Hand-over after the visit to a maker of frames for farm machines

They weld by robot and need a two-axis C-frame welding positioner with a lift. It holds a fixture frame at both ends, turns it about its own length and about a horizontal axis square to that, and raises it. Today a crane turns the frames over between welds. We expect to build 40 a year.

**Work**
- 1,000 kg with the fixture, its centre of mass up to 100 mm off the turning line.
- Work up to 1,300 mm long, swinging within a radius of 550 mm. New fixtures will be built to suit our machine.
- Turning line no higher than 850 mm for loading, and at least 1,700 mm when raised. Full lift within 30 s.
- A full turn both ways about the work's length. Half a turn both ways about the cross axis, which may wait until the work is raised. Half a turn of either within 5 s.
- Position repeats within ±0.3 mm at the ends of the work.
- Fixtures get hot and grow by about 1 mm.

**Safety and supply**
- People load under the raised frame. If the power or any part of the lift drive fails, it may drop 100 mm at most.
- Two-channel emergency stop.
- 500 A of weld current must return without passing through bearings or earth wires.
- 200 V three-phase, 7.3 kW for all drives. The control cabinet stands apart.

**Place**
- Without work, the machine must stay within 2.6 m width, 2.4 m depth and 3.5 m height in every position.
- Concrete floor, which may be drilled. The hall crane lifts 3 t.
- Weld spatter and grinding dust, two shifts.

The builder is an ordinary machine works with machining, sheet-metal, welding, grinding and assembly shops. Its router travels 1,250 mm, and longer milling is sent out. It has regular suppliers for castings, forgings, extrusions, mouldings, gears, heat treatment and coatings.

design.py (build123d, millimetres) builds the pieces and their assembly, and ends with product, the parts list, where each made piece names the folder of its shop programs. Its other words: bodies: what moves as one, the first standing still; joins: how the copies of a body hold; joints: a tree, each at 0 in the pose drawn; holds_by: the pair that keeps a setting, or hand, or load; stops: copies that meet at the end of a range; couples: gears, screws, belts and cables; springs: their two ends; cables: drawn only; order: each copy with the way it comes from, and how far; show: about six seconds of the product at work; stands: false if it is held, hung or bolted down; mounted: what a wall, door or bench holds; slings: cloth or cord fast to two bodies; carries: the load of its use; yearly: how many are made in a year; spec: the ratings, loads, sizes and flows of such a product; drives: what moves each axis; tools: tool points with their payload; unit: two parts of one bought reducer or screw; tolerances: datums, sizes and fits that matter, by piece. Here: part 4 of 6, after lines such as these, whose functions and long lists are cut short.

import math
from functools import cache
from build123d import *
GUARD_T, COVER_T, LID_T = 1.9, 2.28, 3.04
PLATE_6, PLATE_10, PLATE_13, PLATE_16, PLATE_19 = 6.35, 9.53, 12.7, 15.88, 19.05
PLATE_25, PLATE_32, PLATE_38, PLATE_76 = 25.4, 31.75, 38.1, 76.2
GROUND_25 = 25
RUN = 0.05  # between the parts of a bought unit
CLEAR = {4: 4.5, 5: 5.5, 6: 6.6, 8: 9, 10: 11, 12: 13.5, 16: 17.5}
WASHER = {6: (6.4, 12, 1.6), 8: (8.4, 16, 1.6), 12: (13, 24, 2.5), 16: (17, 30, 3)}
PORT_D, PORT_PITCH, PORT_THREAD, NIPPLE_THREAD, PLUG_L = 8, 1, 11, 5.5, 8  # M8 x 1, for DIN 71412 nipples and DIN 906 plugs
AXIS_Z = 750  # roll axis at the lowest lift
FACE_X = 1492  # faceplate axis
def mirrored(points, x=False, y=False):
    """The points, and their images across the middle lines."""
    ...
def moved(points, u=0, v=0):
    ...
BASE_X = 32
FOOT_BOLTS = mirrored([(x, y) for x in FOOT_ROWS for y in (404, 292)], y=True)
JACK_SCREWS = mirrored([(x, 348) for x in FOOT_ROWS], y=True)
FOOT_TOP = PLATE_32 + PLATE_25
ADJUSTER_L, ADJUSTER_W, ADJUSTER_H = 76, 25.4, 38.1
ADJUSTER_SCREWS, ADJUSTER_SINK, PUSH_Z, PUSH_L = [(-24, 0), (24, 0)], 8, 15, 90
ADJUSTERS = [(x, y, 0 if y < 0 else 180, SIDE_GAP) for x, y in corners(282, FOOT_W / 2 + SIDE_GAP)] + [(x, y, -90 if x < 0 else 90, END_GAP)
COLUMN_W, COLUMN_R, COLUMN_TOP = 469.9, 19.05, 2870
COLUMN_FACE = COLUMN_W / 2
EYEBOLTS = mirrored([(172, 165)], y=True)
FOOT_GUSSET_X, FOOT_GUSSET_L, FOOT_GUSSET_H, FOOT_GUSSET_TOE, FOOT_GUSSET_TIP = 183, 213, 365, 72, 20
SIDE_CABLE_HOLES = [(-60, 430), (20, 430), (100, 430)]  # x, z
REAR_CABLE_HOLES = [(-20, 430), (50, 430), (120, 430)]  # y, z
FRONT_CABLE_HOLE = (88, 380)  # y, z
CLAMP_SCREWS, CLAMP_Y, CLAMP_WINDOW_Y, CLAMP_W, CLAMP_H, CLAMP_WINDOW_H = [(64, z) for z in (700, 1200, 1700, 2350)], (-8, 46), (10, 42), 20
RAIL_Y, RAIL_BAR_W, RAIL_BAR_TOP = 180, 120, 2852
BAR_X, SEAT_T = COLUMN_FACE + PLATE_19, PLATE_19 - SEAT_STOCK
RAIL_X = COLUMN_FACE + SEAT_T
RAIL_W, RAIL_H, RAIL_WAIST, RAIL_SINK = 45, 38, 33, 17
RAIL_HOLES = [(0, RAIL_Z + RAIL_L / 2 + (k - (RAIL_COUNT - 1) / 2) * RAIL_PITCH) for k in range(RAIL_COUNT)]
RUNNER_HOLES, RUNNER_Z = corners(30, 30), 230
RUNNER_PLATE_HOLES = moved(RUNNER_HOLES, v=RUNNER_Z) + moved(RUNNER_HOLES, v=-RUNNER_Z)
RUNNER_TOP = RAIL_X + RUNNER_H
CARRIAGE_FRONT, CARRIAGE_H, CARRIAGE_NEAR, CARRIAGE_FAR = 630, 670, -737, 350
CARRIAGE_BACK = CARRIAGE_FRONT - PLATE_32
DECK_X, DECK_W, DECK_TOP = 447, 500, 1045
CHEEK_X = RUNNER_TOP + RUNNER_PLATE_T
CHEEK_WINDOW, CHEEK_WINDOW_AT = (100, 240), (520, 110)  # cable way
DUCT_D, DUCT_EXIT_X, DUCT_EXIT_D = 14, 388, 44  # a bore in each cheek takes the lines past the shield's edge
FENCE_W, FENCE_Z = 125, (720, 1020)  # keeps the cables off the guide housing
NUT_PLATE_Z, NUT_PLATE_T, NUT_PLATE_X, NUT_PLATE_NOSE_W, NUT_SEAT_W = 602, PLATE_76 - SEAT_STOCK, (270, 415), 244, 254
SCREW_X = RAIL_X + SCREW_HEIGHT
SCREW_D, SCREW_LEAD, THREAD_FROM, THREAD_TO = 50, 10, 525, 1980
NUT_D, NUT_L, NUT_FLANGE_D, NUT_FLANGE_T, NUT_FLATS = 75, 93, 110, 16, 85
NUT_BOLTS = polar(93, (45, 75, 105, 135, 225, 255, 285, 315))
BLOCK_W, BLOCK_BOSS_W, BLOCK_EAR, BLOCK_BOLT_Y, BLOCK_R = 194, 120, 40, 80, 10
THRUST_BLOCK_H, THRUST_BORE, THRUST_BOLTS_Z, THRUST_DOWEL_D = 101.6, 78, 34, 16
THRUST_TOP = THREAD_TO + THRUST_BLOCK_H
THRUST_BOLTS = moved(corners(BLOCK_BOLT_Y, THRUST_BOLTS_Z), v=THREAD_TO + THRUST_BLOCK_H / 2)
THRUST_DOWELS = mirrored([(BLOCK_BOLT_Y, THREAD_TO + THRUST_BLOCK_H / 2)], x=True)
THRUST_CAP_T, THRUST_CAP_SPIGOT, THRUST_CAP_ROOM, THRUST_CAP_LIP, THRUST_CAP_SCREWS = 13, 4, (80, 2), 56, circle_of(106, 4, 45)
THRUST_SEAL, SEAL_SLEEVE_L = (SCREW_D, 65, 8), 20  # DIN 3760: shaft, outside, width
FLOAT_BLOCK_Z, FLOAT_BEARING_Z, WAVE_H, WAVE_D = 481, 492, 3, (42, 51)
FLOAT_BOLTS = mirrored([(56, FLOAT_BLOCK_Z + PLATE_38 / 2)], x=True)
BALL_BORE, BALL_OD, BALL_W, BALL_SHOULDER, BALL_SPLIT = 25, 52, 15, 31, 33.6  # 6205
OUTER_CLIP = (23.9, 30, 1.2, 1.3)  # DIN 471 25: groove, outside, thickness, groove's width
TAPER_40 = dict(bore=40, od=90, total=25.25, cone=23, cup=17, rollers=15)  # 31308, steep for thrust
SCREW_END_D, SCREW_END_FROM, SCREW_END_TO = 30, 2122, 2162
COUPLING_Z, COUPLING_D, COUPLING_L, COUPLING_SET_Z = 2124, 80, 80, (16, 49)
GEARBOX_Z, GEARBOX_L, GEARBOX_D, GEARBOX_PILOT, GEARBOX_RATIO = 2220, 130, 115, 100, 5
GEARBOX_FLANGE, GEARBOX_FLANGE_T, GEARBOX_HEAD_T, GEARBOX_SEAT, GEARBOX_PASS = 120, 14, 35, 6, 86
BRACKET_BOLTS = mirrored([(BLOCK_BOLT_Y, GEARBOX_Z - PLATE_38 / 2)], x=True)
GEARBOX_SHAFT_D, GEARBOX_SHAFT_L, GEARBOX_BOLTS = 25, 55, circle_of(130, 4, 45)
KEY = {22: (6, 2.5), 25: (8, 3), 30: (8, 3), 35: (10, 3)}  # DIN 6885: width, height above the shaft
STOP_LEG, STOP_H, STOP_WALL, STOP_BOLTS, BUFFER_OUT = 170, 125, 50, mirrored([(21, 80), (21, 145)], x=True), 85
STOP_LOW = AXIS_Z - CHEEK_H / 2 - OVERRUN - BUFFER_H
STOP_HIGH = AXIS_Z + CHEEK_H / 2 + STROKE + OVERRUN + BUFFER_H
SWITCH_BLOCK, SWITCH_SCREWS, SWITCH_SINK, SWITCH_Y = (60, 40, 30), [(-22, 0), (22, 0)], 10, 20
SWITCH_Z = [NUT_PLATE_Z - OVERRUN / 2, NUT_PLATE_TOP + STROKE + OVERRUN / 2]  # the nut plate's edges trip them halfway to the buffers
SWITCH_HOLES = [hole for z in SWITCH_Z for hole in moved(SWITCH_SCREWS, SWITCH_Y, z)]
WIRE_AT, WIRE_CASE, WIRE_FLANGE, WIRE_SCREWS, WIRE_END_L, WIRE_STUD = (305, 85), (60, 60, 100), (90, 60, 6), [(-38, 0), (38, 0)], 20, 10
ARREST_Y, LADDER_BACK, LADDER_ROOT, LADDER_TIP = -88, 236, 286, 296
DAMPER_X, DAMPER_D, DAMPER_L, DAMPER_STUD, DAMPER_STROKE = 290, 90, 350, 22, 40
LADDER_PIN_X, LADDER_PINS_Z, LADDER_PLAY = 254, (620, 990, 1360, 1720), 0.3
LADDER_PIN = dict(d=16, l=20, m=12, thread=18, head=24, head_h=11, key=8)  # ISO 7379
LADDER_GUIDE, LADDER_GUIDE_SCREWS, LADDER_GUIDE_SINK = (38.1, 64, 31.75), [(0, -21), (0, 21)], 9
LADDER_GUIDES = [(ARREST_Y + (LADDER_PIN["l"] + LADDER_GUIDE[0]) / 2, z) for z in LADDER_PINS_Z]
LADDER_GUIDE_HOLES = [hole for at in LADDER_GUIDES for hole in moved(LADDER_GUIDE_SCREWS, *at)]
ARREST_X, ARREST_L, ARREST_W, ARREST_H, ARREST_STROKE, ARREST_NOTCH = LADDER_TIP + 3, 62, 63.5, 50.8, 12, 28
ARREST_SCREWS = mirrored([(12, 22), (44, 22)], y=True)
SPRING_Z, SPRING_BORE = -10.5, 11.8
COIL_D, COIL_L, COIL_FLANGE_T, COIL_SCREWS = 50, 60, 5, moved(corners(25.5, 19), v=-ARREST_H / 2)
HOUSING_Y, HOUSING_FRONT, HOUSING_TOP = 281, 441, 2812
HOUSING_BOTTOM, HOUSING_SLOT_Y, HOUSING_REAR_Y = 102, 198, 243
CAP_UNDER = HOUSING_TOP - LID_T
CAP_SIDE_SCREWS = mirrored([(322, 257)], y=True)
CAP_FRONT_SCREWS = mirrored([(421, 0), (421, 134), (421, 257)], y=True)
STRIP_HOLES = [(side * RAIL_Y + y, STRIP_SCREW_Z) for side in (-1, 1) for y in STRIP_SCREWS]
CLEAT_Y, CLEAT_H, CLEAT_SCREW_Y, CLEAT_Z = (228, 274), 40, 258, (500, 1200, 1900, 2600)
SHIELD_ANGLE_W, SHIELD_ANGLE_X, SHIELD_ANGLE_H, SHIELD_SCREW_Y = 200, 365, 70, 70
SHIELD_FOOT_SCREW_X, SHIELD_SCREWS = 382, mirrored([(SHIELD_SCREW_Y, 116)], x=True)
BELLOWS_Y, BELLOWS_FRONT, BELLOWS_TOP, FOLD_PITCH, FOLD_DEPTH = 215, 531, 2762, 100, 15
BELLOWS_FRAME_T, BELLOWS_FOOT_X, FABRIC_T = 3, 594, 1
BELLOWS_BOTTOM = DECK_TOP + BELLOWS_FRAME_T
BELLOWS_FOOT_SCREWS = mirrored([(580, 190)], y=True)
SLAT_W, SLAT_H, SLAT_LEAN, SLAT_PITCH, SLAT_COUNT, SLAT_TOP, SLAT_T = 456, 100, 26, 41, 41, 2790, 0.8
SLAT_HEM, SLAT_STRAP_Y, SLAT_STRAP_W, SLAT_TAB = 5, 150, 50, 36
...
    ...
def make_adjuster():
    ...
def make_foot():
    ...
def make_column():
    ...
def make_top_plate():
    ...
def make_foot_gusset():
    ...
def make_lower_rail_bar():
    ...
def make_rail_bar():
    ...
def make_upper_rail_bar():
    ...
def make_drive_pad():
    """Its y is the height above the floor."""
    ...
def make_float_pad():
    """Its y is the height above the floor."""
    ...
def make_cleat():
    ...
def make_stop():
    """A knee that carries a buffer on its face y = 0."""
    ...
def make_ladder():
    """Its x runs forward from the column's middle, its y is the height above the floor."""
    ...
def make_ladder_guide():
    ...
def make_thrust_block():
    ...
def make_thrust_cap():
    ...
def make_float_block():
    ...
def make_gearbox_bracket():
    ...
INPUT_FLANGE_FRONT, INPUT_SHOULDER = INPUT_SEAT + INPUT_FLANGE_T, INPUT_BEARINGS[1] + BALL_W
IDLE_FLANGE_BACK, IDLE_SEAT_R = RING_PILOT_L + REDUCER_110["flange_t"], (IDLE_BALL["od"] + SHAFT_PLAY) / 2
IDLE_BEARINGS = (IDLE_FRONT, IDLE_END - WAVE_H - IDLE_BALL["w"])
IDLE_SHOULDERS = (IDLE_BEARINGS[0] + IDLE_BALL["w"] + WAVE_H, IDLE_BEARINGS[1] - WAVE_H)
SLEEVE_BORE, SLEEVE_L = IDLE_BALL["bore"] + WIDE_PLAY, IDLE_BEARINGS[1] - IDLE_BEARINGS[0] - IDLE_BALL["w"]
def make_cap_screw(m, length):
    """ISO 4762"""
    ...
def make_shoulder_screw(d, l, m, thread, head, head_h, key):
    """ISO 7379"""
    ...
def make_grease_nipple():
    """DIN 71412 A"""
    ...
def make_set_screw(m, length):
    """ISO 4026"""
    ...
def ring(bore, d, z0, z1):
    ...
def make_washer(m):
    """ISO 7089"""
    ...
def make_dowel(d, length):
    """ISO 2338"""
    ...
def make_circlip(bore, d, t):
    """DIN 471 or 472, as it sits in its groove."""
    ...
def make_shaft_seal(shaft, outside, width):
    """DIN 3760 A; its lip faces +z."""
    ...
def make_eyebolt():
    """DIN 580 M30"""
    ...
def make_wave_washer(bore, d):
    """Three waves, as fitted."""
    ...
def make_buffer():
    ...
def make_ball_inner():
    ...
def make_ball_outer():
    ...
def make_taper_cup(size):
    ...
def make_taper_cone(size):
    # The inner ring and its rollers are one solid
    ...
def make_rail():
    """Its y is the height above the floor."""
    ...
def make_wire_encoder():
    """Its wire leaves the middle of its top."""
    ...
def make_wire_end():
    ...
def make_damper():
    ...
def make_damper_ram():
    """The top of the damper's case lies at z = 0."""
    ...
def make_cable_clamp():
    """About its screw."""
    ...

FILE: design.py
@cache
def make_conduit():
    with BuildPart() as tube:
        turned([(CONDUIT_BORE / 2, 0, 2), (CONDUIT_D / 2, 0), (CONDUIT_D / 2, CONDUIT_L), (CONDUIT_BORE / 2, CONDUIT_L, 2)])
    return tube.part


@cache
def make_terminal():
    """A copper bar through an insulating base, which lies under the sheet."""
    with BuildPart() as terminal:
        Box(*LUG_BASE, align=HIGH)
        brick(-LUG_BAR[0] / 2, LUG_BAR[0] / 2, -LUG_BAR[1] / 2, LUG_BAR[1] / 2, -LUG_IN, LUG_OUT)
        blind(6, LUG_BASE[2], LUG_SCREWS, top(0))
        blind(CLEAR[10], LUG_BAR[0], [(0, LUG_OUT - 14), (0, 14 - LUG_IN)], front(LUG_BAR[0] / 2))
    return terminal.part


@cache
def make_socket():
    """A 24 B bulkhead housing with its insert and code pin."""
    with BuildPart() as housing:
        with BuildSketch():
            RectangleRounded(SOCKET_W, SOCKET_L, 4)
        extrude(amount=4)
        with BuildSketch():
            RectangleRounded(SOCKET_W, SOCKET_CUT[1] + 8, 4)
        extrude(amount=SOCKET_H)
        brick(-SOCKET_CUT[0] / 2, SOCKET_CUT[0] / 2, -SOCKET_CUT[1] / 2, SOCKET_CUT[1] / 2, SOCKET_H - 12, SOCKET_H, Mode.SUBTRACT)
        brick(8, SOCKET_CUT[0] / 2, SOCKET_CUT[1] / 2 - 8, SOCKET_CUT[1] / 2, 0, SOCKET_H - 2)
        Box(SOCKET_CUT[0] - 1, SOCKET_CUT[1] - 1, 14, align=HIGH)
        through(CLEAR[4], SOCKET_SCREWS)
    return housing.part


@cache
def make_earth_lug():
    """DIN 46234, for M6; its barrel points along -y."""
    with BuildPart() as lug:
        with BuildSketch():
            Circle(6)
            span(-3, 3, -EARTH_LUG_L, 0)
        extrude(amount=EARTH_LUG_T)
        with BuildSketch(near(-EARTH_LUG_L)):
            with Locations((0, 3.5)):
                Circle(3)
        extrude(amount=-9)
        through(WASHER[6][0], [(0, 0)])
    return lug.part


def slot(length, width):
    with BuildSketch() as shape:
        if length == width:
            Circle(width / 2)
        else:
            SlotOverall(length, width, rotation=90)
    return shape.sketch


@cache
def make_grommet(length, width, wall, front_lip=GROMMET_T):
    """It lines a hole or a slot in a wall whose face lies at z = 0."""
    with BuildPart() as grommet:
        for grow, z, height in ((0, -wall, wall), (GROMMET_LIP, 0, front_lip), (GROMMET_LIP, -wall - GROMMET_T, GROMMET_T)):
            with BuildSketch(top(z)) as band:
                add(slot(length + 2 * grow, width + 2 * grow))
                add(slot(length - 2 * GROMMET_T, width - 2 * GROMMET_T), mode=Mode.SUBTRACT)
            extrude(band.sketch, amount=height)
    return grommet.part


@cache
def make_cheek_trim():
    """Its ends leave the duct's mouth free."""
    with BuildPart() as trim:
        add(make_grommet(*CHEEK_WINDOW[::-1], PLATE_25))
        brick(-CHEEK_WINDOW[0], 0, -DUCT_D / 2, DUCT_D / 2, -2 * PLATE_25, PLATE_25, Mode.SUBTRACT)
    return trim.part


@cache
def make_edge_trim(length, wall):
    """It sits on an edge that looks along +x, of a wall whose face lies at z = 0."""
    with BuildPart() as trim:
        brick(-2 * GROMMET_LIP, GROMMET_T, -length / 2, length / 2, -wall - GROMMET_T, GROMMET_T)
        brick(-2 * GROMMET_LIP, 0, -length / 2, length / 2, -wall, 0, Mode.SUBTRACT)
    return trim.part


@cache
def make_battery():
    with BuildPart() as holder:
        Box(96, 24, 6, align=LOW)
        Box(64, 34, 20, align=LOW)
        blind(4, 6, BATTERY_SCREWS, top(6))
    return holder.part


@cache
def make_brush_holder():
    """It stands on the brush plate and points along +y."""
    width, height, length = BRUSH
    with BuildPart() as holder:
        brick(-HOLDER_W / 2, HOLDER_W / 2, *HOLDER_R, 0, BRUSH_Z + height / 2 + 6)
        with BuildSketch():
            with Locations((0, HOLDER_SCREWS[0][1])):
                SlotOverall(2 * HOLDER_SCREWS[1][0] + 16, 16)
        extrude(amount=8)
        blind(CLEAR[6], 8, HOLDER_SCREWS, top(8))
        brick(-width / 2 - RUN, width / 2 + RUN, 0, SLIP_D / 2 + length, BRUSH_Z - height / 2 - RUN, BRUSH_Z + height / 2 + RUN, Mode.SUBTRACT)
    return holder.part


@cache
def make_brush():
    width, height, length = BRUSH
    with BuildPart() as brush:
        brick(-width / 2, width / 2, SLIP_D / 2 - 10, SLIP_D / 2 + length, BRUSH_Z - height / 2, BRUSH_Z + height / 2)
        through(SLIP_D, [(0, 0)])
    return brush.part


@cache
def make_grease_distributor():
    with BuildPart() as block:
        Box(GREASE_L, GREASE_H, GREASE_T, align=LOW)
        with BuildSketch(near(GREASE_H / 2 + 8)):  # metering pistons
            with Locations((0, GREASE_OUTLET_OUT)):
                with GridLocations(GREASE_PITCH, 0, GREASE_OUTLETS, 1):
                    RegularPolygon(5.5, 6, major_radius=False)
        extrude(amount=GREASE_VALVE_L)
        with BuildSketch(near(0)):  # outlet nuts
            with Locations((0, GREASE_OUTLET_OUT)):
                with GridLocations(GREASE_PITCH, 0, GREASE_OUTLETS, 1):
                    Circle(4)
        extrude(amount=GREASE_VALVE_L)
        with BuildSketch(front(0)):  # inlet and plug
            with Locations((0, GREASE_T / 2)):
                RegularPolygon(6, 6, major_radius=False)
        extrude(amount=GREASE_L / 2 + GREASE_INLET_L, both=True)
        blind(PORT_D, PLUG_L, [(0, GREASE_T / 2)], rear(-GREASE_L / 2 - GREASE_INLET_L))
        through(CLEAR[6], [(y, 0) for y, _ in GREASE_SCREWS])
    return block.part


# Bellows and cable chain, in the column's plan


def folds(heights, half, depth, inset):
    with BuildPart() as part:
        for k, z in enumerate(heights):
            back = inset + depth * (k % 2)
            with BuildSketch(top(z)):
                span(HOUSING_FRONT + 1 - inset, BELLOWS_FRONT - back, back - half, half - back)
        loft(ruled=True)
    return part.part


@cache
def make_bellows():
    heights = [*range(BELLOWS_TOP, BELLOWS_BOTTOM, -FOLD_PITCH // 2), BELLOWS_BOTTOM]
    with BuildPart() as bellows:
        add(folds(heights, BELLOWS_Y, FOLD_DEPTH, 0))
        add(folds(heights, BELLOWS_Y, FOLD_DEPTH, FABRIC_T), mode=Mode.SUBTRACT)
    return bellows.part


@cache
def make_lower_bellows():
    heights = [SKIRT_BOTTOM + k * (SKIRT_TOP - SKIRT_BOTTOM) / (2 * SKIRT_FOLDS) for k in range(2 * SKIRT_FOLDS + 1)]
    with BuildPart() as bellows:
        add(folds(heights, SKIRT_Y, SKIRT_FOLD_DEPTH, 0))
        add(folds(heights, SKIRT_Y, SKIRT_FOLD_DEPTH, SKIRT_FABRIC), mode=Mode.SUBTRACT)
    return bellows.part


@cache
def make_lower_bellows_foot():
    """An angle on the housing's front; z is the height above the floor."""
    with BuildPart() as frame:
        brick(HOUSING_FRONT, BELLOWS_FRONT, -SKIRT_Y, SKIRT_Y, SKIRT_BOTTOM - BELLOWS_FRAME_T, SKIRT_BOTTOM)
        brick(HOUSING_FRONT, HOUSING_FRONT + BELLOWS_FRAME_T, -SKIRT_Y, SKIRT_Y, HOUSING_BOTTOM, SKIRT_BOTTOM)
        blind(CLEAR[5], BELLOWS_FRAME_T, SHIELD_SCREWS, front(HOUSING_FRONT + BELLOWS_FRAME_T))
    return frame.part


@cache
def make_slats():
    """They hang on two straps, whose ends are fast to the frames."""
    tops = [SLAT_TOP - k * SLAT_PITCH for k in range(SLAT_COUNT)]
    hem, tip, hanger = BELLOWS_FRONT + SLAT_HEM, BELLOWS_FRONT + SLAT_LEAN, BELLOWS_FRONT - FOLD_DEPTH - FABRIC_T - BELLOWS_FRAME_T
    with BuildPart() as slats:
        for z in tops:
            section = outline([(BELLOWS_FRONT, z), (BELLOWS_FRONT, z - SLAT_T), (hem - SLAT_T, z - SLAT_T), (tip - SLAT_T, z - SLAT_H), (tip, z - SLAT_H), (hem, z)], Plane.XZ)
            extrude(section, amount=SLAT_W / 2, both=True)
        for y in (-SLAT_STRAP_Y, SLAT_STRAP_Y):
            edges = (y - SLAT_STRAP_W / 2, y + SLAT_STRAP_W / 2)
            brick(BELLOWS_FRONT, BELLOWS_FRONT + SLAT_T, *edges, BELLOWS_BOTTOM, SLAT_TOP)
            brick(hanger - SLAT_T, BELLOWS_FRONT, *edges, SLAT_TOP - SLAT_T, SLAT_TOP)
            brick(hanger - SLAT_T, hanger, *edges, SLAT_TOP - 2 * SLAT_TAB, SLAT_TOP)
            brick(BELLOWS_FRONT, BELLOWS_FRONT + SLAT_TAB, *edges, BELLOWS_BOTTOM, BELLOWS_BOTTOM + SLAT_T)
    return slats.part


@cache
def make_bellows_top():
    inside = FOLD_DEPTH + FABRIC_T
    with BuildPart() as frame:
        brick(HOUSING_FRONT + 8, BELLOWS_FRONT - inside, inside - BELLOWS_Y, BELLOWS_Y - inside, 0, BELLOWS_FRAME_T)
        for y in (-SLAT_STRAP_Y, SLAT_STRAP_Y):  # hangers for the straps
            brick(BELLOWS_FRONT - inside - BELLOWS_FRAME_T, BELLOWS_FRONT - inside, y - SLAT_STRAP_W / 2, y + SLAT_STRAP_W / 2, 0, SLAT_TOP - SLAT_T - SHELF_Z)
        through(CLEAR[5], BELLOWS_TOP_SCREWS)
    return frame.part


@cache
def make_deck_frame(width):
    """The end of a bellows that lies on a deck."""
    with BuildPart() as frame:
        brick(DECK_X, BELLOWS_FOOT_X, -width / 2, width / 2, 0, BELLOWS_FRAME_T)
        through(CLEAR[6], BELLOWS_FOOT_SCREWS)
    return frame.part


def chain_run(inset):
    with BuildSketch(near(CHAIN_Y)) as side:
        with BuildLine():
            Line((CHAIN_X - CHAIN_R, CHAIN_FIXED_Z + CHAIN_END_L), (CHAIN_X - CHAIN_R, CHAIN_BEND_Z))
            RadiusArc((CHAIN_X - CHAIN_R, CHAIN_BEND_Z), (CHAIN_X + CHAIN_R, CHAIN_BEND_Z), CHAIN_R)
            Line((CHAIN_X + CHAIN_R, CHAIN_BEND_Z), (CHAIN_X + CHAIN_R, CHAIN_MOVING_Z + CHAIN_END_L))
        trace(line_width=CHAIN_H - 2 * inset)
    with BuildPart() as part:
        extrude(side.sketch, amount=CHAIN_W / 2 - inset, both=True)
    return part.part


@cache
def make_chain():
    with BuildPart() as chain:
        add(chain_run(0))
        add(chain_run(CHAIN_WALL), mode=Mode.SUBTRACT)
        for x, z in ((CHAIN_X - CHAIN_R, CHAIN_FIXED_Z), (CHAIN_X + CHAIN_R, CHAIN_MOVING_Z)):  # the last links' eyes
            for side in (-1, 1):
                cheek = CHAIN_Y + side * (CHAIN_W / 2 - CHAIN_END_WALL - RUN)
                eye, root = cheek - side * CHAIN_EYE_T, z + CHAIN_END_L
                brick(x - CHAIN_PIN_D, x + CHAIN_PIN_D, eye, CHAIN_Y + side * CHAIN_W / 2, root, root + CHAIN_END_WALL)
                brick(x - CHAIN_PIN_D, x + CHAIN_PIN_D, eye, cheek, z + CHAIN_END_L / 2 - CHAIN_PIN_D, root)
            blind(CHAIN_PIN_D + 2 * RUN, CHAIN_W, [(x, z + CHAIN_END_L / 2)], near(CHAIN_Y - CHAIN_W / 2))
    return chain.part


@cache
def make_chain_end():
    """A channel whose back lies on z = 0."""
    with BuildPart() as end:
        brick(-CHAIN_W / 2, CHAIN_W / 2, 0, CHAIN_END_L, 0, CHAIN_H)
        brick(CHAIN_END_WALL - CHAIN_W / 2, CHAIN_W / 2 - CHAIN_END_WALL, 0, CHAIN_END_L, CHAIN_END_WALL, CHAIN_H, Mode.SUBTRACT)
        with BuildSketch(front(CHAIN_W / 2 - CHAIN_END_WALL)):
            with Locations((CHAIN_END_L / 2, CHAIN_H / 2)):
                Circle(CHAIN_PIN_D / 2)
        mirror(extrude(amount=-CHAIN_EYE_T - 1), about=Plane.YZ)
        tapped_through(5, CHAIN_SCREWS)
        inside = CHAIN_W / 2 - CHAIN_END_WALL  # a comb, to which each cable is tied
        brick(-inside, inside, 0, COMB_SLOT[1], 0, CHAIN_END_WALL / 2, Mode.SUBTRACT)
        with GridLocations(COMB_PITCH, 0, int(2 * inside / COMB_PITCH) + 1, 1):
            Box(*COMB_SLOT, CHAIN_END_WALL, align=(Align.CENTER, Align.MIN, Align.MIN), mode=Mode.SUBTRACT)
    return end.part


# Fixture clamps


@cache
def make_swing_bolt():
    """DIN 444 B, about its pin; it points along +y."""
    with BuildPart() as bolt:
        Cylinder(SWING_EYE_D / 2, SWING_EYE_W)
        with BuildSketch(far(0)):
            Circle(6)
        extrude(amount=SWING_L)
        through(SWING_PIN_D + 2 * RUN, [(0, 0)])
    return bolt.part


@cache
def make_collar_nut():
    """DIN 6331 M12"""
    with BuildPart() as nut:
        Cylinder(12.5, 4, align=LOW)
        with BuildSketch():
            RegularPolygon(9, 6, major_radius=False)
        extrude(amount=18)
        tapped_through(12, [(0, 0)])
    return nut.part


@cache
def make_bush():
    return ring(BUSH_BORE, BUSH_D + BUSH_GRIP, -BUSH_L, 0)


@cache
def make_rest_button():
    with BuildPart() as button:
        turned([(0, -REST_L), ((REST_SHANK + REST_GRIP) / 2, -REST_L, 1), ((REST_SHANK + REST_GRIP) / 2, 0), (REST_D / 2, 0), (REST_D / 2, REST_H, 1), (0, REST_H)])
    return button.part


# Where the pieces sit


def on(face, points=((0, 0),), frame=Location(), turn=0):
    """The places of copies that stand on a face of a frame."""
    return [frame * face.location * Location((u, v, 0), (0, 0, turn)) for u, v in points]


def on_each(frames, face, points=((0, 0),)):
    return [place for frame in frames for place in on(face, points, frame)]


BASE, AXIS, SCREW = Pos(BASE_X, 0, 0), Pos(0, 0, AXIS_Z), Pos(SCREW_X, 0, 0)
RAILS = [Pos(0, -RAIL_Y, 0), Pos(0, RAIL_Y, 0)]
RAIL_BARS = ["Lower rail bar", "Rail bar", "Upper rail bar"]
BLOCKS = [BASE * Location((x, y, PLATE_32), (0, 0, turn)) for x, y, turn, _ in ADJUSTERS]
STOPS = [place for rail in RAILS for place in on(front(BAR_X), [(0, STOP_LOW)], rail, 180) + on(front(BAR_X), [(0, STOP_HIGH)], rail)]
LIFT_GEARBOX, LIFT_SERVO = (on(bottom(z), frame=SCREW, turn=180)[0] for z in (GEARBOX_Z, GEARBOX_Z + GEARBOX_L))
CONNECTOR_BOX = on(rear(-COLUMN_FACE), [(-JUNCTION_Y, JUNCTION_Z)])[0]
BOX_INSIDE = JUNCTION_DEEP - GUARD_T
THRUST_CAPS = on(bottom(THREAD_TO), frame=SCREW) + on(top(THRUST_TOP), frame=SCREW)
ARREST = Pos(ARREST_X, ARREST_Y, NUT_PLATE_Z)
COIL = on(front(ARREST_L), [(0, -ARREST_H / 2)], ARREST)[0]
SPRING_SEAT = on(rear(ARREST_L), [(0, SPRING_Z)], ARREST)[0]
FENCE_EDGE = -RAIL_Y - PLATE_25 / 2 - FENCE_W
LIMIT = on(front(CARRIAGE_BACK), [LIMIT_AT], AXIS, LIMIT_MESH + 180)[0]
MESH = on(front(CARRIAGE_FRONT), [MESH_BLOCK_AT], AXIS)[0]
BRACKET = Pos(0, CHAIN_Y, 0)
ROLL_DRIVE = Pos(0, PINION_Y, AXIS_Z)
ADAPTER_X = REDUCER_X - REDUCER_160["rear"]
ROLL_SERVO_X = ADAPTER_X - ADAPTER_T
HALF_TOOTH = 180 / PINION_TEETH
PINION = on(front(GEAR_X), frame=ROLL_DRIVE, turn=HALF_TOOTH)[0]
BEAM = Pos(BEAM_BACK + BEAM_T / 2, 0, AXIS_Z)
QUARTERS = [AXIS * Rot(turn, 0, 0) for turn in (0, 180)]
FAR_ARM, NEAR_ARM = ARMS = [half * Pos(FACE_X, SEAT_Y, 0) for half in QUARTERS]
FACE_SERVO = on(far(MOTOR_SEAT), [(MOTOR_X, 0)], FAR_ARM, 90)[0]
INPUT_SHAFT = on(far(0), frame=FAR_ARM)[0]
PULLEYS = [INPUT_SHAFT * Pos(0, 0, PULLEY_Z), FACE_SERVO * Pos(0, 0, PULLEY_Z - MOTOR_SEAT)]
HOLDERS = [on(far(IDLE_END + PLATE_13), frame=NEAR_ARM, turn=turn)[0] for turn in (0, 180)]
FAR_DISC = on(near(HUB_FRONT), frame=FAR_ARM)[0]
NEAR_DISC = on(near(HUB_FRONT - SPACER_T), frame=NEAR_ARM, turn=180)[0]
FAR_LEDGE, NEAR_LEDGE = (disc * Pos(0, 0, GROUND_25) for disc in (FAR_DISC, NEAR_DISC))
SWINGS = on_each((FAR_LEDGE, NEAR_LEDGE), top(LEDGE_W / 2), SWING_PINS)


def ledge_places(ledge):
    return {
        "Ledge": [ledge],
        "Ledge screw": on(top(LEDGE_W - LEDGE_SINK), LEDGE_SCREWS, ledge),
        "Ledge dowel": on(top(2 - DISC_DOWEL_DEEP), LEDGE_DOWELS, ledge),
        "Locating bush": on(far(LEDGE_TOP), [(0, -LEDGE_W / 2)], ledge),
        "Bush screw": on(top((LEDGE_W + BUSH_D) / 2 + 10), [(0, LEDGE_MID)], ledge),
        "Rest button": on(far(LEDGE_TOP - REST_H), mirrored([(LEDGE_REST_X, -LEDGE_W / 2)], x=True), ledge),
        "Swing pin": on(top(0.4), SWING_PINS, ledge),
    }


BODIES = {
    "frame": {
        "Floor plate": [BASE],
        "Adjuster": BLOCKS,
        "Adjuster screw": on_each(BLOCKS, top(ADJUSTER_H - ADJUSTER_SINK), ADJUSTER_SCREWS),
        "Push screw": [on(near(gap - PUSH_L), [(0, PUSH_Z)], block)[0] for block, (*_, gap) in zip(BLOCKS, ADJUSTERS)],
        "Foot": on(top(PLATE_32), frame=BASE),
        "Foot washer": on(top(FOOT_TOP), FOOT_BOLTS, BASE),
        "Foot bolt": on(top(FOOT_TOP + WASHER[16][2]), FOOT_BOLTS, BASE),
        "Jack screw": on(top(PLATE_32 + 50), JACK_SCREWS, BASE),
        "Column": on(top(FOOT_TOP)),
        "Top plate": on(top(COLUMN_TOP - PLATE_25)),
        "Eyebolt": on(top(COLUMN_TOP), EYEBOLTS, turn=90),
        "Foot gusset": [Rot(0, 0, turn) * on(front(x - PLATE_16 / 2), [(COLUMN_FACE, FOOT_TOP)])[0] for turn in (0, 180) for x in (-FOOT_GUSSET_X, FOOT_GUSSET_X)],
        **{bar: on_each(RAILS, front(COLUMN_FACE)) for bar in RAIL_BARS},
        "Drive pad": on(front(COLUMN_FACE)),
        "Float pad": on(front(COLUMN_FACE)),
        "Cleat": [on(front(BAR_X), [(side * CLEAT_SCREW_Y, z)], turn=90 - 90 * side)[0] for side in (-1, 1) for z in CLEAT_Z],
        "Ladder guide": on(front(COLUMN_FACE), LADDER_GUIDES),
        "Ladder guide screw": on(front(COLUMN_FACE + LADDER_GUIDE[2] - LADDER_GUIDE_SINK), LADDER_GUIDE_HOLES),
        "Ladder shoulder screw": on(near(ARREST_Y - LADDER_PIN["l"] / 2), [(LADDER_PIN_X, z) for z in LADDER_PINS_Z]),
        "Damper": on(top(FOOT_TOP), [(DAMPER_X, ARREST_Y)]),
        "Wire encoder": on(top(FOOT_TOP), [WIRE_AT]),
        "Wire encoder screw": on(top(FOOT_TOP + WIRE_FLANGE[2]), moved(WIRE_SCREWS, *WIRE_AT)),
        "Cable clamp": on(front(COLUMN_FACE), CLAMP_SCREWS),
        "Cable clamp screw": on(front(COLUMN_FACE + CLAMP_H), CLAMP_SCREWS),
        "Rail": on_each(RAILS, front(RAIL_X)),
        "Rail screw": on_each(RAILS, front(RAIL_X + RAIL_H - RAIL_SINK), RAIL_HOLES),
        "Stop": STOPS,
        "Stop screw": on_each(STOPS, top(STOP_WALL), STOP_BOLTS),
        "Buffer": on_each(STOPS, near(0), [(0, BUFFER_OUT)]),
        "Thrust block": on(top(THREAD_TO), frame=SCREW),
        "Float block": on(top(FLOAT_BLOCK_Z), frame=SCREW),
        "Gearbox bracket": on(top(GEARBOX_Z - PLATE_38), frame=SCREW),
        "Thrust block screw": on(front(RAIL_X + BLOCK_EAR), THRUST_BOLTS),
        "Float block screw": on(front(RAIL_X + BLOCK_EAR), FLOAT_BOLTS),
        "Gearbox bracket screw": on(front(RAIL_X + BLOCK_EAR), BRACKET_BOLTS),
        "Thrust dowel": on(front(RAIL_X - 16), THRUST_DOWELS),
        "Thrust cup": on(bottom(THREAD_TO + TAPER_40["total"]), frame=SCREW) + on(top(THRUST_TOP - TAPER_40["total"]), frame=SCREW),
        "Thrust cap": THRUST_CAPS,
        "Thrust seal": on_each(THRUST_CAPS, bottom(THRUST_CAP_T)),
        "Thrust cap screw": on_each(THRUST_CAPS, top(THRUST_CAP_T), THRUST_CAP_SCREWS),
        "Grease nipple": on(far(BLOCK_BOSS_W / 2), [(0, -THREAD_TO - THRUST_BLOCK_H / 2)], SCREW),
        "Wave washer": on(top(FLOAT_BEARING_Z - WAVE_H), frame=SCREW),
        "Float outer ring": on(top(FLOAT_BEARING_Z), frame=SCREW),
        "Gearbox": [LIFT_GEARBOX],
        "Gearbox screw": on(top(GEARBOX_Z + GEARBOX_FLANGE_T), GEARBOX_BOLTS, SCREW),
        "Lift servo": [LIFT_SERVO],
        "Lift servo screw": on(bottom(-SERVO_130["flange_t"]), SERVO_130["bolts"], LIFT_SERVO),
        "Lift switch": on(front(COLUMN_FACE), [(SWITCH_Y, z) for z in SWITCH_Z]),
        "Lift switch screw": on(front(COLUMN_FACE + SWITCH_BLOCK[2] - SWITCH_SINK), SWITCH_HOLES),
        "Near side cover": on(top(HOUSING_BOTTOM)),
        "Far side cover": on(top(HOUSING_BOTTOM)),
        "Side cover screw": on(rear(BAR_X - COVER_T), mirrored([(CLEAT_SCREW_Y, z) for z in CLEAT_Z], x=True)),
        "Side cover nut": on(bottom(CAP_UNDER - COVER_T), CAP_SIDE_SCREWS),
        "Shield": [Location()],
        "Shield lip nut": on(bottom(CAP_UNDER - COVER_T), CAP_FRONT_SCREWS),
        "Shield nut": on(rear(HOUSING_FRONT - COVER_T), SHELF_SCREWS),
        "Shield angle": [Pos(HOUSING_FRONT - COVER_T, 0, FOOT_TOP)],
        "Shield angle nut": on(rear(HOUSING_FRONT - COVER_T - LID_T), SHIELD_SCREWS),

        "Shield angle screw": on(top(FOOT_TOP + LID_T), mirrored([(SHIELD_FOOT_SCREW_X, SHIELD_SCREW_Y)], y=True)),
        "Shield screw": on(front(HOUSING_FRONT + BELLOWS_FRAME_T), SHIELD_SCREWS),
        "Shelf": [Pos(HOUSING_FRONT, 0, SHELF_Z)],
        "Shelf nut": on(bottom(SHELF_Z - LID_T), BELLOWS_TOP_SCREWS),
        "Shelf screw": on(front(HOUSING_FRONT + LID_T), SHELF_SCREWS),
        "Housing cap": on(top(CAP_UNDER)),
        "Housing cap screw": on(top(HOUSING_TOP), CAP_SIDE_SCREWS + CAP_FRONT_SCREWS),
        "Strip screw": on(front(BAR_X + LID_T), STRIP_HOLES),
        "Bellows top frame": on(top(SHELF_Z)),
        "Bellows top screw": on(top(SHELF_Z + BELLOWS_FRAME_T), BELLOWS_TOP_SCREWS),
        "Tray": [Pos(0, 0, TRAY_Z + k * TRAY_L) for k in (0, 1)],
        "Tray screw": on(near(-COLUMN_FACE - LID_T), TRAY_SCREWS),
        "Chain end": on(front(TRAY_X), [(CHAIN_Y, CHAIN_FIXED_Z)]),
        "Chain anchor screw": on(rear(TRAY_X - LID_T), moved(CHAIN_SCREWS, -CHAIN_Y, CHAIN_FIXED_Z)),
        "Connector box": [CONNECTOR_BOX],
        "Connector box end": [on(near(y), frame=CONNECTOR_BOX)[0] for y in (JUNCTION_H / 2, GUARD_T - JUNCTION_H / 2)],
        "Connector box screw": on(top(GUARD_T), JUNCTION_SCREWS, CONNECTOR_BOX),
        "Power socket": on(top(JUNCTION_DEEP), SOCKETS[:1], CONNECTOR_BOX),
        "Signal socket": on(top(JUNCTION_DEEP), SOCKETS[1:], CONNECTOR_BOX),
        "Socket screw": on(top(JUNCTION_DEEP + 4), SOCKET_HOLES, CONNECTOR_BOX),
        "Socket nut": on(bottom(BOX_INSIDE), SOCKET_HOLES, CONNECTOR_BOX),
        "Weld terminal": on(top(BOX_INSIDE), [JUNCTION_LUG], CONNECTOR_BOX),
        "Terminal screw": on(top(JUNCTION_DEEP), moved(LUG_SCREWS, *JUNCTION_LUG), CONNECTOR_BOX),
        "Encoder battery": on(bottom(BOX_INSIDE), flipped([BATTERY_AT]), CONNECTOR_BOX),
        "Battery screw": on(top(JUNCTION_DEEP), moved(BATTERY_SCREWS, *BATTERY_AT), CONNECTOR_BOX),
        "Earth lug": on(rear(-COLUMN_FACE), backward([EARTH_AT])),
        "Earth screw": on(rear(-COLUMN_FACE - EARTH_LUG_T), backward([EARTH_AT])),
        "Column grommet": on(near(-COLUMN_FACE), SIDE_CABLE_HOLES) + on(rear(-COLUMN_FACE), backward(REAR_CABLE_HOLES)) + on(front(COLUMN_FACE), [FRONT_CABLE_HOLE]),
        "Bellows": [Location()],
        "Slats": [Location()],
        "Lower bellows": [Location()],
        "Lower bellows foot frame": [Location()],
        "Bore circlip": on(top(FLOAT_BEARING_Z + BALL_W), frame=SCREW),
    },
    "carriage": {
        "Chain end": on(rear(CHAIN_FRONT), [(-CHAIN_Y, CHAIN_MOVING_Z)]),
        "Cheek trim": on_each(RAILS, near(-PLATE_25 / 2), moved([CHEEK_WINDOW_AT], v=AXIS_Z)),
        "Cable fence": on(front(DECK_X), [(FENCE_EDGE + FENCE_W / 2, sum(FENCE_Z) / 2)]),
        "Fence trim": on(rear(DECK_X), [(-FENCE_EDGE, sum(FENCE_Z) / 2)]),
        "Carriage plate": on(front(CARRIAGE_BACK), frame=AXIS),
        "Cheek": on_each(RAILS, near(PLATE_25 / 2), [(0, AXIS_Z)]),
        "Runner plate": on_each(RAILS, front(RUNNER_TOP), [(0, AXIS_Z)]),
        "Deck": on(top(-CARRIAGE_H / 2), frame=AXIS) + on(top(DECK_TOP - PLATE_13)),
        "Nut plate": on(top(NUT_PLATE_Z), frame=SCREW),
        "Runner": on_each(RAILS, front(RAIL_X), [(0, AXIS_Z - RUNNER_Z), (0, AXIS_Z + RUNNER_Z)]),
        "Runner screw": on_each(RAILS, front(CHEEK_X), moved(RUNNER_PLATE_HOLES, v=AXIS_Z)),
        "Ball nut": on(top(NUT_PLATE_Z), frame=SCREW),
        "Ball nut screw": on(bottom(NUT_PLATE_Z - NUT_FLANGE_T), NUT_BOLTS, SCREW),
        "Arrest guide": [ARREST],
        "Arrest spring": [SPRING_SEAT],
        "Arrest solenoid": [COIL],
        "Solenoid screw": on(front(ARREST_L + COIL_FLANGE_T), COIL_SCREWS, ARREST),
        "Wire end": on(bottom(NUT_PLATE_Z), flipped([WIRE_AT])),
        "Arrest screw": on(bottom(-ARREST_H), ARREST_SCREWS, ARREST),
        "Slewing inner ring": on(front(SLEW_X), frame=AXIS),
        "Slewing bolt": on(front(SLEW_X + SLEW_INNER_H - SLEW_SINK), SLEW_BOLTS, AXIS),
        "Cable tube": on(front(SLEW_X), frame=AXIS),
        "Cable tube washer": on(front(SLEW_X + TUBE_FLANGE_T), TUBE_SCREWS, AXIS),
        "Cable tube screw": on(front(SLEW_X + TUBE_FLANGE_T + WASHER[6][2]), TUBE_SCREWS, AXIS),
        "Roll switch": on(front(ROLL_SWITCH_X), [ROLL_SWITCH], AXIS),
        "Roll limit switch": [LIMIT],
        "Limit switch screw": on(rear(CARRIAGE_BACK - LIMIT_FLANGE_T), backward(LIMIT_SCREWS), AXIS),
        "Grease nozzle": on(rear(CARRIAGE_BACK), backward([NOZZLE_AT]), AXIS),
        "Pivot dowel": on(front(REDUCER_X - PIVOT_DEEP), [REDUCER_PIVOT], AXIS),
        "Mesh block": [MESH],
        "Mesh block screw": on(top(MESH_BLOCK[2]), MESH_BLOCK_SCREWS, MESH),
        "Mesh screw": on(rear(REDUCER_PLATE_Y - REDUCER_PLATE_L / 2 - MESH_SCREW_L - MESH_BLOCK_AT[0]), [(0, MESH_BLOCK[2] / 2)], MESH),
        "Mesh nut": on(rear(-MESH_BLOCK[0] / 2), [(0, MESH_BLOCK[2] / 2)], MESH),
        "Reducer plate": on(front(REDUCER_X), frame=AXIS),
        "Reducer plate washer": on(front(REDUCER_PLATE_FRONT), REDUCER_PLATE_BOLTS, AXIS),
        "Reducer plate bolt": on(front(REDUCER_PLATE_FRONT + WASHER[12][2]), REDUCER_PLATE_BOLTS, AXIS),
        "Roll reducer": on(front(REDUCER_X), frame=ROLL_DRIVE),
        "Roll reducer screw": on(rear(REDUCER_X - REDUCER_160["flange_t"]), REDUCER_160["bolts"], ROLL_DRIVE),
        "Motor adapter": on(rear(ADAPTER_X), frame=ROLL_DRIVE),
        "Adapter O-ring": on(front(ADAPTER_X + SPIGOT_L / 2), frame=ROLL_DRIVE),
        "Motor O-ring": on(front(ROLL_SERVO_X + FACE_GROOVE_DEEP / 2), frame=ROLL_DRIVE),
        "Adapter screw": on(rear(ROLL_SERVO_X + ADAPTER_SINK), REDUCER_160["rear_bolts"], ROLL_DRIVE),
        "Grease nipple": on(top(ADAPTER_D / 2), [(ADAPTER_X - ADAPTER_PORT_Z, 0)], ROLL_DRIVE) + on(near(-GREASE_L / 2 - GREASE_INLET_L), [(BRACKET_BACK + PLATE_10 + GREASE_T / 2, GREASE_Z)], BRACKET),
        "Grease plug": on(bottom(-ADAPTER_D / 2), [(ADAPTER_X - ADAPTER_PORT_Z, 0)], ROLL_DRIVE),
        "Roll servo": on(front(ROLL_SERVO_X), frame=ROLL_DRIVE),
        "Roll servo screw": on(rear(ROLL_SERVO_X - SERVO_180["flange_t"]), SERVO_180["bolts"], ROLL_DRIVE),
        "Ring guard": on(front(CARRIAGE_FRONT), frame=AXIS),
        "Ring tab": [on(front(CARRIAGE_FRONT), [at], AXIS, turn)[0] for at, turn in zip(RING_TAB_SCREWS, RING_TAB_ANGLES)],
        "Ring guard screw": on(front(CARRIAGE_FRONT + LID_T), RING_TAB_SCREWS, AXIS),
        "Gear guard": on(front(REDUCER_PLATE_FRONT), frame=AXIS),
        "Gear guard front": on(front(REDUCER_PLATE_FRONT + GEAR_GUARD_W - GUARD_T), frame=AXIS),
        "Gear tab": [on(front(REDUCER_PLATE_FRONT), [at], AXIS, 0 if at[1] > 0 else 180)[0] for at in GEAR_TAB_SCREWS],
        "Gear guard screw": on(front(REDUCER_PLATE_FRONT + LID_T), GEAR_TAB_SCREWS, AXIS),
        "Box wall": on(top(BOX_BOTTOM + GUARD_T)),
        "Box lid": on(top(BOX_TOP - GUARD_T)),
        "Lid trim": on(top(BOX_TOP), [(BOX_SLOT_AT[0] - BOX_SLOT[1] / 2, BOX_GAP_Y - LID_TRIM_L / 2)]),
        "Box floor": on(top(BOX_BOTTOM)),
        "Box wing": on(top(BOX_TOP)),
        "Box screw": on(rear(CARRIAGE_BACK - GUARD_T), backward(BOX_SCREWS)),
        "Bracket front": on(front(CARRIAGE_FRONT), frame=BRACKET),
        "Bracket side": [on(near(y + PLATE_6 / 2), [(BRACKET_BACK + PLATE_10, BRACKET_SIDE_Z[0])], BRACKET)[0] for y in (-BRACKET_SIDE_Y, BRACKET_SIDE_Y)],
        "Bracket back": on(front(BRACKET_BACK), frame=BRACKET),
        "Bracket screw": on(front(CARRIAGE_FRONT + PLATE_6), BRACKET_SCREWS, BRACKET),
        "Chain spacer": on(front(CHAIN_FRONT), [(0, CHAIN_MOVING_Z + CHAIN_END_L / 2)], BRACKET),
        "Chain screw": on(front(BRACKET_BACK + PLATE_10), moved(CHAIN_SCREWS, v=CHAIN_MOVING_Z), BRACKET),
        "Grease distributor": on(front(BRACKET_BACK + PLATE_10), [(0, GREASE_Z)], BRACKET),
        "Distributor screw": on(front(BRACKET_BACK + PLATE_10 + GREASE_T), GREASE_SCREWS, BRACKET),
        "Cable chain": [Location()],
        "Bellows foot frame": on(top(DECK_TOP)),
        "Bellows foot screw": on(top(BELLOWS_BOTTOM), BELLOWS_FOOT_SCREWS),
        "Lower bellows top frame": on(top(SKIRT_TOP)),
        "Lower bellows screw": on(bottom(SKIRT_TOP), BELLOWS_FOOT_SCREWS),
    },
    "beam": {
        "Weld terminal": on(far(COVER_SEAT), [(LUG_X, 0)], NEAR_ARM),
        "Terminal screw": on(far(COVER_SEAT + COVER_T), moved(LUG_SCREWS, LUG_X), NEAR_ARM),
        "Conduit": on_each([BEAM * Rot(turn, 0, 0) for turn in (0, 180)], far(CONDUIT_Y)),
        "Root sleeve": on(front(BEAM_FRONT), mirrored([(SEAT_Y + ROOT_CABLE_Y, 0)], x=True), AXIS),
        "Slewing gear ring": on(front(SLEW_OUTER_X), frame=AXIS),
        "Home flag": on(rear(SLEW_OUTER_X), [ROLL_SWITCH], AXIS),
        "Roll flange": on(front(FLANGE_X), frame=AXIS),
        "Flange bolt": on(front(BEAM_BACK), FLANGE_OUTER_BOLTS, AXIS),
        "Beam bolt": on(front(BEAM_BACK + PLATE_10), FLANGE_INNER_BOLTS, AXIS),
        "Flange dowel": on(front(FLANGE_X - 19), FLANGE_DOWELS, AXIS),
        "Gusset screw": on(rear(FLANGE_X + GUSSET_SINK), GUSSET_SCREWS, AXIS),
        "Beam chord": on(bottom(-WEB_H / 2), frame=BEAM) + on(top(WEB_H / 2), frame=BEAM),
        "Back web": on(front(BEAM_BACK), frame=AXIS),
        "Front web": on(front(BEAM_FRONT - PLATE_10), frame=AXIS),
        "Beam panel": on(front(BEAM_FRONT), mirrored([(sum(PANEL_Y) / 2, 0)], x=True), AXIS),
        "Diaphragm": [on(near(side * y + PLATE_10 / 2), frame=BEAM)[0] for side in (-1, 1) for y in DIAPHRAGM_Y],
        "Beam end": on(near(PLATE_10 - BEAM_L / 2), frame=BEAM) + on(far(BEAM_L / 2 - PLATE_10), frame=BEAM),
        "End cap": [on(near(-BEAM_L / 2), [(0, (BEAM_H - END_CAP_H) / 2)], BEAM * Rot(0, up, end))[0] for up in (0, 180) for end in (0, 180)],
        "Arm pad": [on(face, [(0, 0)], half * Pos(0, SEAT_Y, 0), turn)[0] for half in QUARTERS for face, turn in ((front(BEAM_FRONT), 0), (rear(BEAM_FRONT + ARM_PAD_T), 180))],
        "Beam gusset": [on(near(y + PLATE_16 / 2), [(BEAM_BACK, BEAM_H / 2)], half)[0] for half in QUARTERS for y in (-GUSSET_Y, GUSSET_Y)],
        "Beam cover": on(front(BEAM_FRONT), frame=AXIS),
        "Beam cover screw": on(front(BEAM_FRONT + LID_T), BEAM_COVER_SCREWS, AXIS),
        "Arm": ARMS,
        "Arm dowel": on_each(ARMS, front(ROOT - 20), ROOT_DOWELS),
        "Arm bolt": on_each(ARMS, front(ROOT + ROOT_SEAT), ROOT_BOLTS),
        "Drive cover": on(far(COVER_SEAT), frame=FAR_ARM),
        "Return cover": on(far(COVER_SEAT), frame=NEAR_ARM),
        "Arm cover screw": on_each(ARMS, far(COVER_SEAT + COVER_T), COVER_SCREWS),
        "Hatch": on_each(ARMS, top(HATCH_Z)) + on_each(ARMS, top(-HATCH_Z - LID_T)),
        "Hatch screw": on_each(ARMS, top(HATCH_Z + LID_T), HATCH_SCREWS) + on_each(ARMS, bottom(-HATCH_Z - LID_T), flipped(HATCH_SCREWS)),
        "Bearing ring": on_each(ARMS, far(0)),
        "Insulating ring": on_each(ARMS, far(0)),
        "Insulating bush": on_each(ARMS, near(RING_SINK - RING_T), RING_SCREWS),
        "Bearing ring washer": on_each(ARMS, near(WASHER[8][2] - RING_T), RING_SCREWS),
        "Bearing ring screw": on_each(ARMS, near(-RING_T), RING_SCREWS),
        "Insulating cover": on_each(ARMS, far(0)),
        "Insulating cover screw": on_each(ARMS, near(RING_COVER_SINK[1] - RING_COVER_OUT), RING_COVER_SCREWS),
        "Shaft seal": on_each(ARMS, far(-RING_T)),
        "Cartridge screw": on_each(ARMS, far(IDLE_FLANGE_BACK), REDUCER_110["bolts"]),
        "Faceplate reducer": on(near(RING_PILOT_L), frame=FAR_ARM),
        "Reducer O-ring": on(far(RING_PILOT_L - FACE_GROOVE_DEEP / 2), frame=FAR_ARM),
        "Input housing": [INPUT_SHAFT],
        "Input seal": on(bottom(INPUT_NOSE), frame=INPUT_SHAFT),
        "Grease nipple": on(near(-INPUT_FLANGE_D / 2), [(0, INPUT_PORT_Z)], INPUT_SHAFT),
        "Grease plug": on(far(INPUT_FLANGE_D / 2), [(0, -INPUT_PORT_Z)], INPUT_SHAFT),
        "Input O-ring": on(top(INPUT_SEAT - SPIGOT_L / 2), frame=INPUT_SHAFT),
        "Input housing screw": on(top(INPUT_FLANGE_FRONT), REDUCER_110["rear_bolts"], INPUT_SHAFT),
        "Input outer ring": [INPUT_SHAFT * Pos(0, 0, z) for z in INPUT_BEARINGS],
        "Bore circlip": on(top(INPUT_BEARINGS[0] - CLIP_T), frame=INPUT_SHAFT),
        "Timing belt": on(top(PULLEY_HUB_L + PULLEY_FLANGE + PULLEY_FACE / 2), frame=PULLEYS[0]),
        "Motor plate": on(far(MOTOR_SEAT), [(MOTOR_X, 0)], FAR_ARM),
        "Motor plate washer": on(far(MOTOR_SEAT + PLATE_10), MOTOR_BOSSES, FAR_ARM),
        "Motor plate screw": on(far(MOTOR_SEAT + PLATE_10 + WASHER[8][2]), MOTOR_BOSSES, FAR_ARM),
        "Faceplate servo": [FACE_SERVO],
        "Faceplate servo screw": on(bottom(-SERVO_130["flange_t"]), SERVO_130["bolts"], FACE_SERVO),
        "Idle housing": on(far(0), frame=NEAR_ARM),
        "Spindle wave washer": on(near(IDLE_SHOULDERS[0]), frame=NEAR_ARM) + on(far(IDLE_SHOULDERS[1]), frame=NEAR_ARM),
        "Spindle outer ring": [on(far(z), frame=NEAR_ARM)[0] for z in IDLE_BEARINGS],
        "Brush plate": on(far(IDLE_END), frame=NEAR_ARM),
        "Brush plate washer": on(far(IDLE_END + PLATE_13), BRUSH_PLATE_SCREWS, NEAR_ARM),
        "Brush plate screw": on(far(IDLE_END + PLATE_13 + WASHER[6][2]), BRUSH_PLATE_SCREWS, NEAR_ARM),
        "Brush holder": HOLDERS,
        "Brush": HOLDERS,
        "Brush holder screw": on_each(HOLDERS, top(8), HOLDER_SCREWS),
    },
    "faceplate": {
        "Faceplate reducer output": on(near(RING_PILOT_L), frame=FAR_ARM),
        "Hub": [INPUT_SHAFT],
        "Hub O-ring": on(top(HUB_BACK - FACE_GROOVE_DEEP / 2), frame=INPUT_SHAFT),
        "Hub screw": on(near(HUB_FRONT + HUB_SINK), REDUCER_110["out_bolts"], FAR_ARM),
        "Hub dowel": on(top(1 - HUB_DOWEL_DEEP), HUB_DOWELS, FAR_DISC),
        "Faceplate": [FAR_DISC],
        "Faceplate screw": on(top(GROUND_25 - DISC_SINK), DISC_SCREWS, FAR_DISC),
        **ledge_places(FAR_LEDGE),
    },
    "idle faceplate": {
        "Spindle inner ring": [on(far(z), frame=NEAR_ARM)[0] for z in IDLE_BEARINGS],
        "Spindle sleeve": on(far(IDLE_BEARINGS[1] - SLEEVE_L), frame=NEAR_ARM),
        "Faceplate": [NEAR_DISC],
        "Spindle": on(far(0), frame=NEAR_ARM),
        "Spindle lock nut": on(far(IDLE_BEARINGS[1] + IDLE_BALL["w"]), frame=NEAR_ARM),
        "Slip ring": on(far(SLIP_Z), frame=NEAR_ARM),
        "Spacer": on(near(HUB_FRONT), frame=NEAR_ARM),
        "Spacer dowel": on(top(1 - HUB_DOWEL_DEEP - SPACER_T), HUB_DOWELS, NEAR_DISC),
        "Idle faceplate screw": on(top(GROUND_25 - DISC_SINK), DISC_SCREWS, NEAR_DISC),
        **ledge_places(NEAR_LEDGE),
    },
    "lift screw": {
        "Thrust cone": on(bottom(THREAD_TO + TAPER_40["total"]), frame=SCREW) + on(top(THRUST_TOP - TAPER_40["total"]), frame=SCREW),
        "Float inner ring": on(top(FLOAT_BEARING_Z), frame=SCREW),
        "Float circlip": on(top(FLOAT_BEARING_Z - OUTER_CLIP[2]), frame=SCREW),
        "Ball screw": [SCREW],
        "Seal sleeve": on(top(THRUST_TOP), frame=SCREW),
        "Screw lock nut": on(top(THRUST_TOP + SEAL_SLEEVE_L), frame=SCREW),
        "Coupling": on(top(COUPLING_Z), frame=SCREW),
        "Coupling screw": [on(front(d / 2 + KEY[d][1] + 16), [(0, COUPLING_Z + z)], SCREW)[0] for d, z in zip((SCREW_END_D, GEARBOX_SHAFT_D), COUPLING_SET_Z)],
        "Gearbox output": on(bottom(GEARBOX_Z), frame=SCREW),
    },
    "lift rotor": {
        "Gearbox input": [LIFT_GEARBOX],
        "Lift servo shaft": [LIFT_SERVO],
    },
    "pinion": {
        "Roll reducer output": on(front(REDUCER_X), frame=ROLL_DRIVE, turn=HALF_TOOTH),
        "Pinion": [PINION],
        "Pinion screw": on(top(GEAR_W - PINION_SINK), REDUCER_160["out_bolts"], PINION),
    },
    "roll rotor": {
        "Roll reducer input": on(front(REDUCER_X), frame=ROLL_DRIVE),
        "Roll servo shaft": on(front(ROLL_SERVO_X), frame=ROLL_DRIVE),
    },
    "input shaft": {
        "Faceplate reducer input": on(near(RING_PILOT_L), frame=FAR_ARM),
        "Input inner ring": [INPUT_SHAFT * Pos(0, 0, z) for z in INPUT_BEARINGS],
        "Input shaft": [INPUT_SHAFT],
        "Key": on(front(KEY_FLOOR), [(0, z) for z in INPUT_KEYS], INPUT_SHAFT, 90),
        "Input pulley": PULLEYS[:1],
        "Pulley screw": on(far(REDUCER_110["shaft"] / 2 + 12), [(0, -PULLEY_HUB_L / 2)], PULLEYS[0]),
    },
    "faceplate rotor": {
        "Motor pulley": PULLEYS[1:],
        "Pulley screw": on(far(REDUCER_110["shaft"] / 2 + 12), [(0, -PULLEY_HUB_L / 2)], PULLEYS[1]),
        "Faceplate servo shaft": [FACE_SERVO],
    },
    "arrest bolt": {
        "Arrest bolt": [ARREST],
        "Arrest plunger": [COIL],
    },
    "ladder": {
        "Damper ram": on(top(FOOT_TOP + DAMPER_L), [(DAMPER_X, ARREST_Y)]),
        "Ladder": on(near(ARREST_Y + PLATE_19 / 2)),
    },
    "limit switch": {
        "Limit switch shaft": [LIMIT],
        "Limit pinion": on(top(LIMIT_SHAFT_L), frame=LIMIT),
        "Limit pinion screw": on(rear(-LIMIT_FLAT - 10), [(0, LIMIT_SHAFT_L - LIMIT_HUB_L / 2)], LIMIT),
    },
    **{f"swing bolt {k + 1}": {"Swing bolt": [place], "Collar nut": on(far(SWING_NUT_Z), frame=place)} for k, place in enumerate(SWINGS)},
}
PLACES = {name: [place for pieces in BODIES.values() for place in pieces.get(name, [])] for pieces in BODIES.values() for name in pieces}

if __name__ == "__main__":
    assembly = Compound(children=[
        *[place * make_floor_plate() for place in PLACES["Floor plate"]],  # Floor plate
        *[place * make_adjuster() for place in PLACES["Adjuster"]],  # Adjuster
        *[place * make_cap_screw(10, 50) for place in PLACES["Adjuster screw"]],  # Adjuster screw
        *[place * make_cap_screw(12, PUSH_L) for place in PLACES["Push screw"]],  # Push screw
        *[place * make_foot() for place in PLACES["Foot"]],  # Foot

        *[place * make_washer(16) for place in PLACES["Foot washer"]],  # Foot washer
        *[place * make_cap_screw(16, 55) for place in PLACES["Foot bolt"]],  # Foot bolt
        *[place * make_cap_screw(16, 50) for place in PLACES["Jack screw"]],  # Jack screw
        *[place * make_column() for place in PLACES["Column"]],  # Column
        *[place * make_top_plate() for place in PLACES["Top plate"]],  # Top plate
        *[place * make_eyebolt() for place in PLACES["Eyebolt"]],  # Eyebolt
        *[place * make_foot_gusset() for place in PLACES["Foot gusset"]],  # Foot gusset
        *[place * make_lower_rail_bar() for place in PLACES["Lower rail bar"]],  # Lower rail bar
        *[place * make_rail_bar() for place in PLACES["Rail bar"]],  # Rail bar
        *[place * make_upper_rail_bar() for place in PLACES["Upper rail bar"]],  # Upper rail bar
        *[place * make_drive_pad() for place in PLACES["Drive pad"]],  # Drive pad
        *[place * make_float_pad() for place in PLACES["Float pad"]],  # Float pad
        *[place * make_cleat() for place in PLACES["Cleat"]],  # Cleat
        *[place * make_ladder() for place in PLACES["Ladder"]],  # Ladder
        *[place * make_ladder_guide() for place in PLACES["Ladder guide"]],  # Ladder guide
        *[place * make_cap_screw(8, 35) for place in PLACES["Ladder guide screw"]],  # Ladder guide screw
        *[place * make_shoulder_screw(**LADDER_PIN) for place in PLACES["Ladder shoulder screw"]],  # Ladder shoulder screw
        *[place * make_damper() for place in PLACES["Damper"]],  # Damper
        *[place * make_damper_ram() for place in PLACES["Damper ram"]],  # Damper ram
        *[place * make_wire_encoder() for place in PLACES["Wire encoder"]],  # Wire encoder
        *[place * make_cap_screw(6, 20) for place in PLACES["Wire encoder screw"]],  # Wire encoder screw
        *[place * make_wire_end() for place in PLACES["Wire end"]],  # Wire end
        *[place * make_cable_clamp() for place in PLACES["Cable clamp"]],  # Cable clamp
        *[place * make_cap_screw(6, 30) for place in PLACES["Cable clamp screw"]],  # Cable clamp screw
        *[place * make_rail() for place in PLACES["Rail"]],  # Rail
        *[place * make_cap_screw(12, 35) for place in PLACES["Rail screw"]],  # Rail screw
        *[place * make_stop() for place in PLACES["Stop"]],  # Stop
        *[place * make_cap_screw(16, 70) for place in PLACES["Stop screw"]],  # Stop screw
        *[place * make_buffer() for place in PLACES["Buffer"]],  # Buffer
        *[place * make_thrust_block() for place in PLACES["Thrust block"]],  # Thrust block
        *[place * make_float_block() for place in PLACES["Float block"]],  # Float block
        *[place * make_gearbox_bracket() for place in PLACES["Gearbox bracket"]],  # Gearbox bracket
        *[place * make_cap_screw(12, 55) for place in PLACES["Thrust block screw"]],  # Thrust block screw
        *[place * make_cap_screw(12, 55) for place in PLACES["Float block screw"]],  # Float block screw
        *[place * make_cap_screw(12, 55) for place in PLACES["Gearbox bracket screw"]],  # Gearbox bracket screw
        *[place * make_dowel(16, 50) for place in PLACES["Thrust dowel"]],  # Thrust dowel
        *[place * make_taper_cup(TAPER_40) for place in PLACES["Thrust cup"]],  # Thrust cup
        *[place * make_taper_cone(TAPER_40) for place in PLACES["Thrust cone"]],  # Thrust cone
        *[place * make_thrust_cap() for place in PLACES["Thrust cap"]],  # Thrust cap
        *[place * make_shaft_seal(*THRUST_SEAL) for place in PLACES["Thrust seal"]],  # Thrust seal
        *[place * make_cap_screw(6, 25) for place in PLACES["Thrust cap screw"]],  # Thrust cap screw
        *[place * ring(TAPER_40["bore"], SCREW_D, 0, SEAL_SLEEVE_L) for place in PLACES["Seal sleeve"]],  # Seal sleeve
        *[place * make_grease_nipple() for place in PLACES["Grease nipple"]],  # Grease nipple
        *[place * make_set_screw(PORT_D, PLUG_L) for place in PLACES["Grease plug"]],  # Grease plug
        *[place * make_wave_washer(*WAVE_D) for place in PLACES["Wave washer"]],  # Wave washer
        *[place * make_ball_outer() for place in PLACES["Float outer ring"]],  # Float outer ring
        *[place * make_ball_inner() for place in PLACES["Float inner ring"]],  # Float inner ring
        *[place * make_circlip(*OUTER_CLIP[:3]) for place in PLACES["Float circlip"]],  # Float circlip
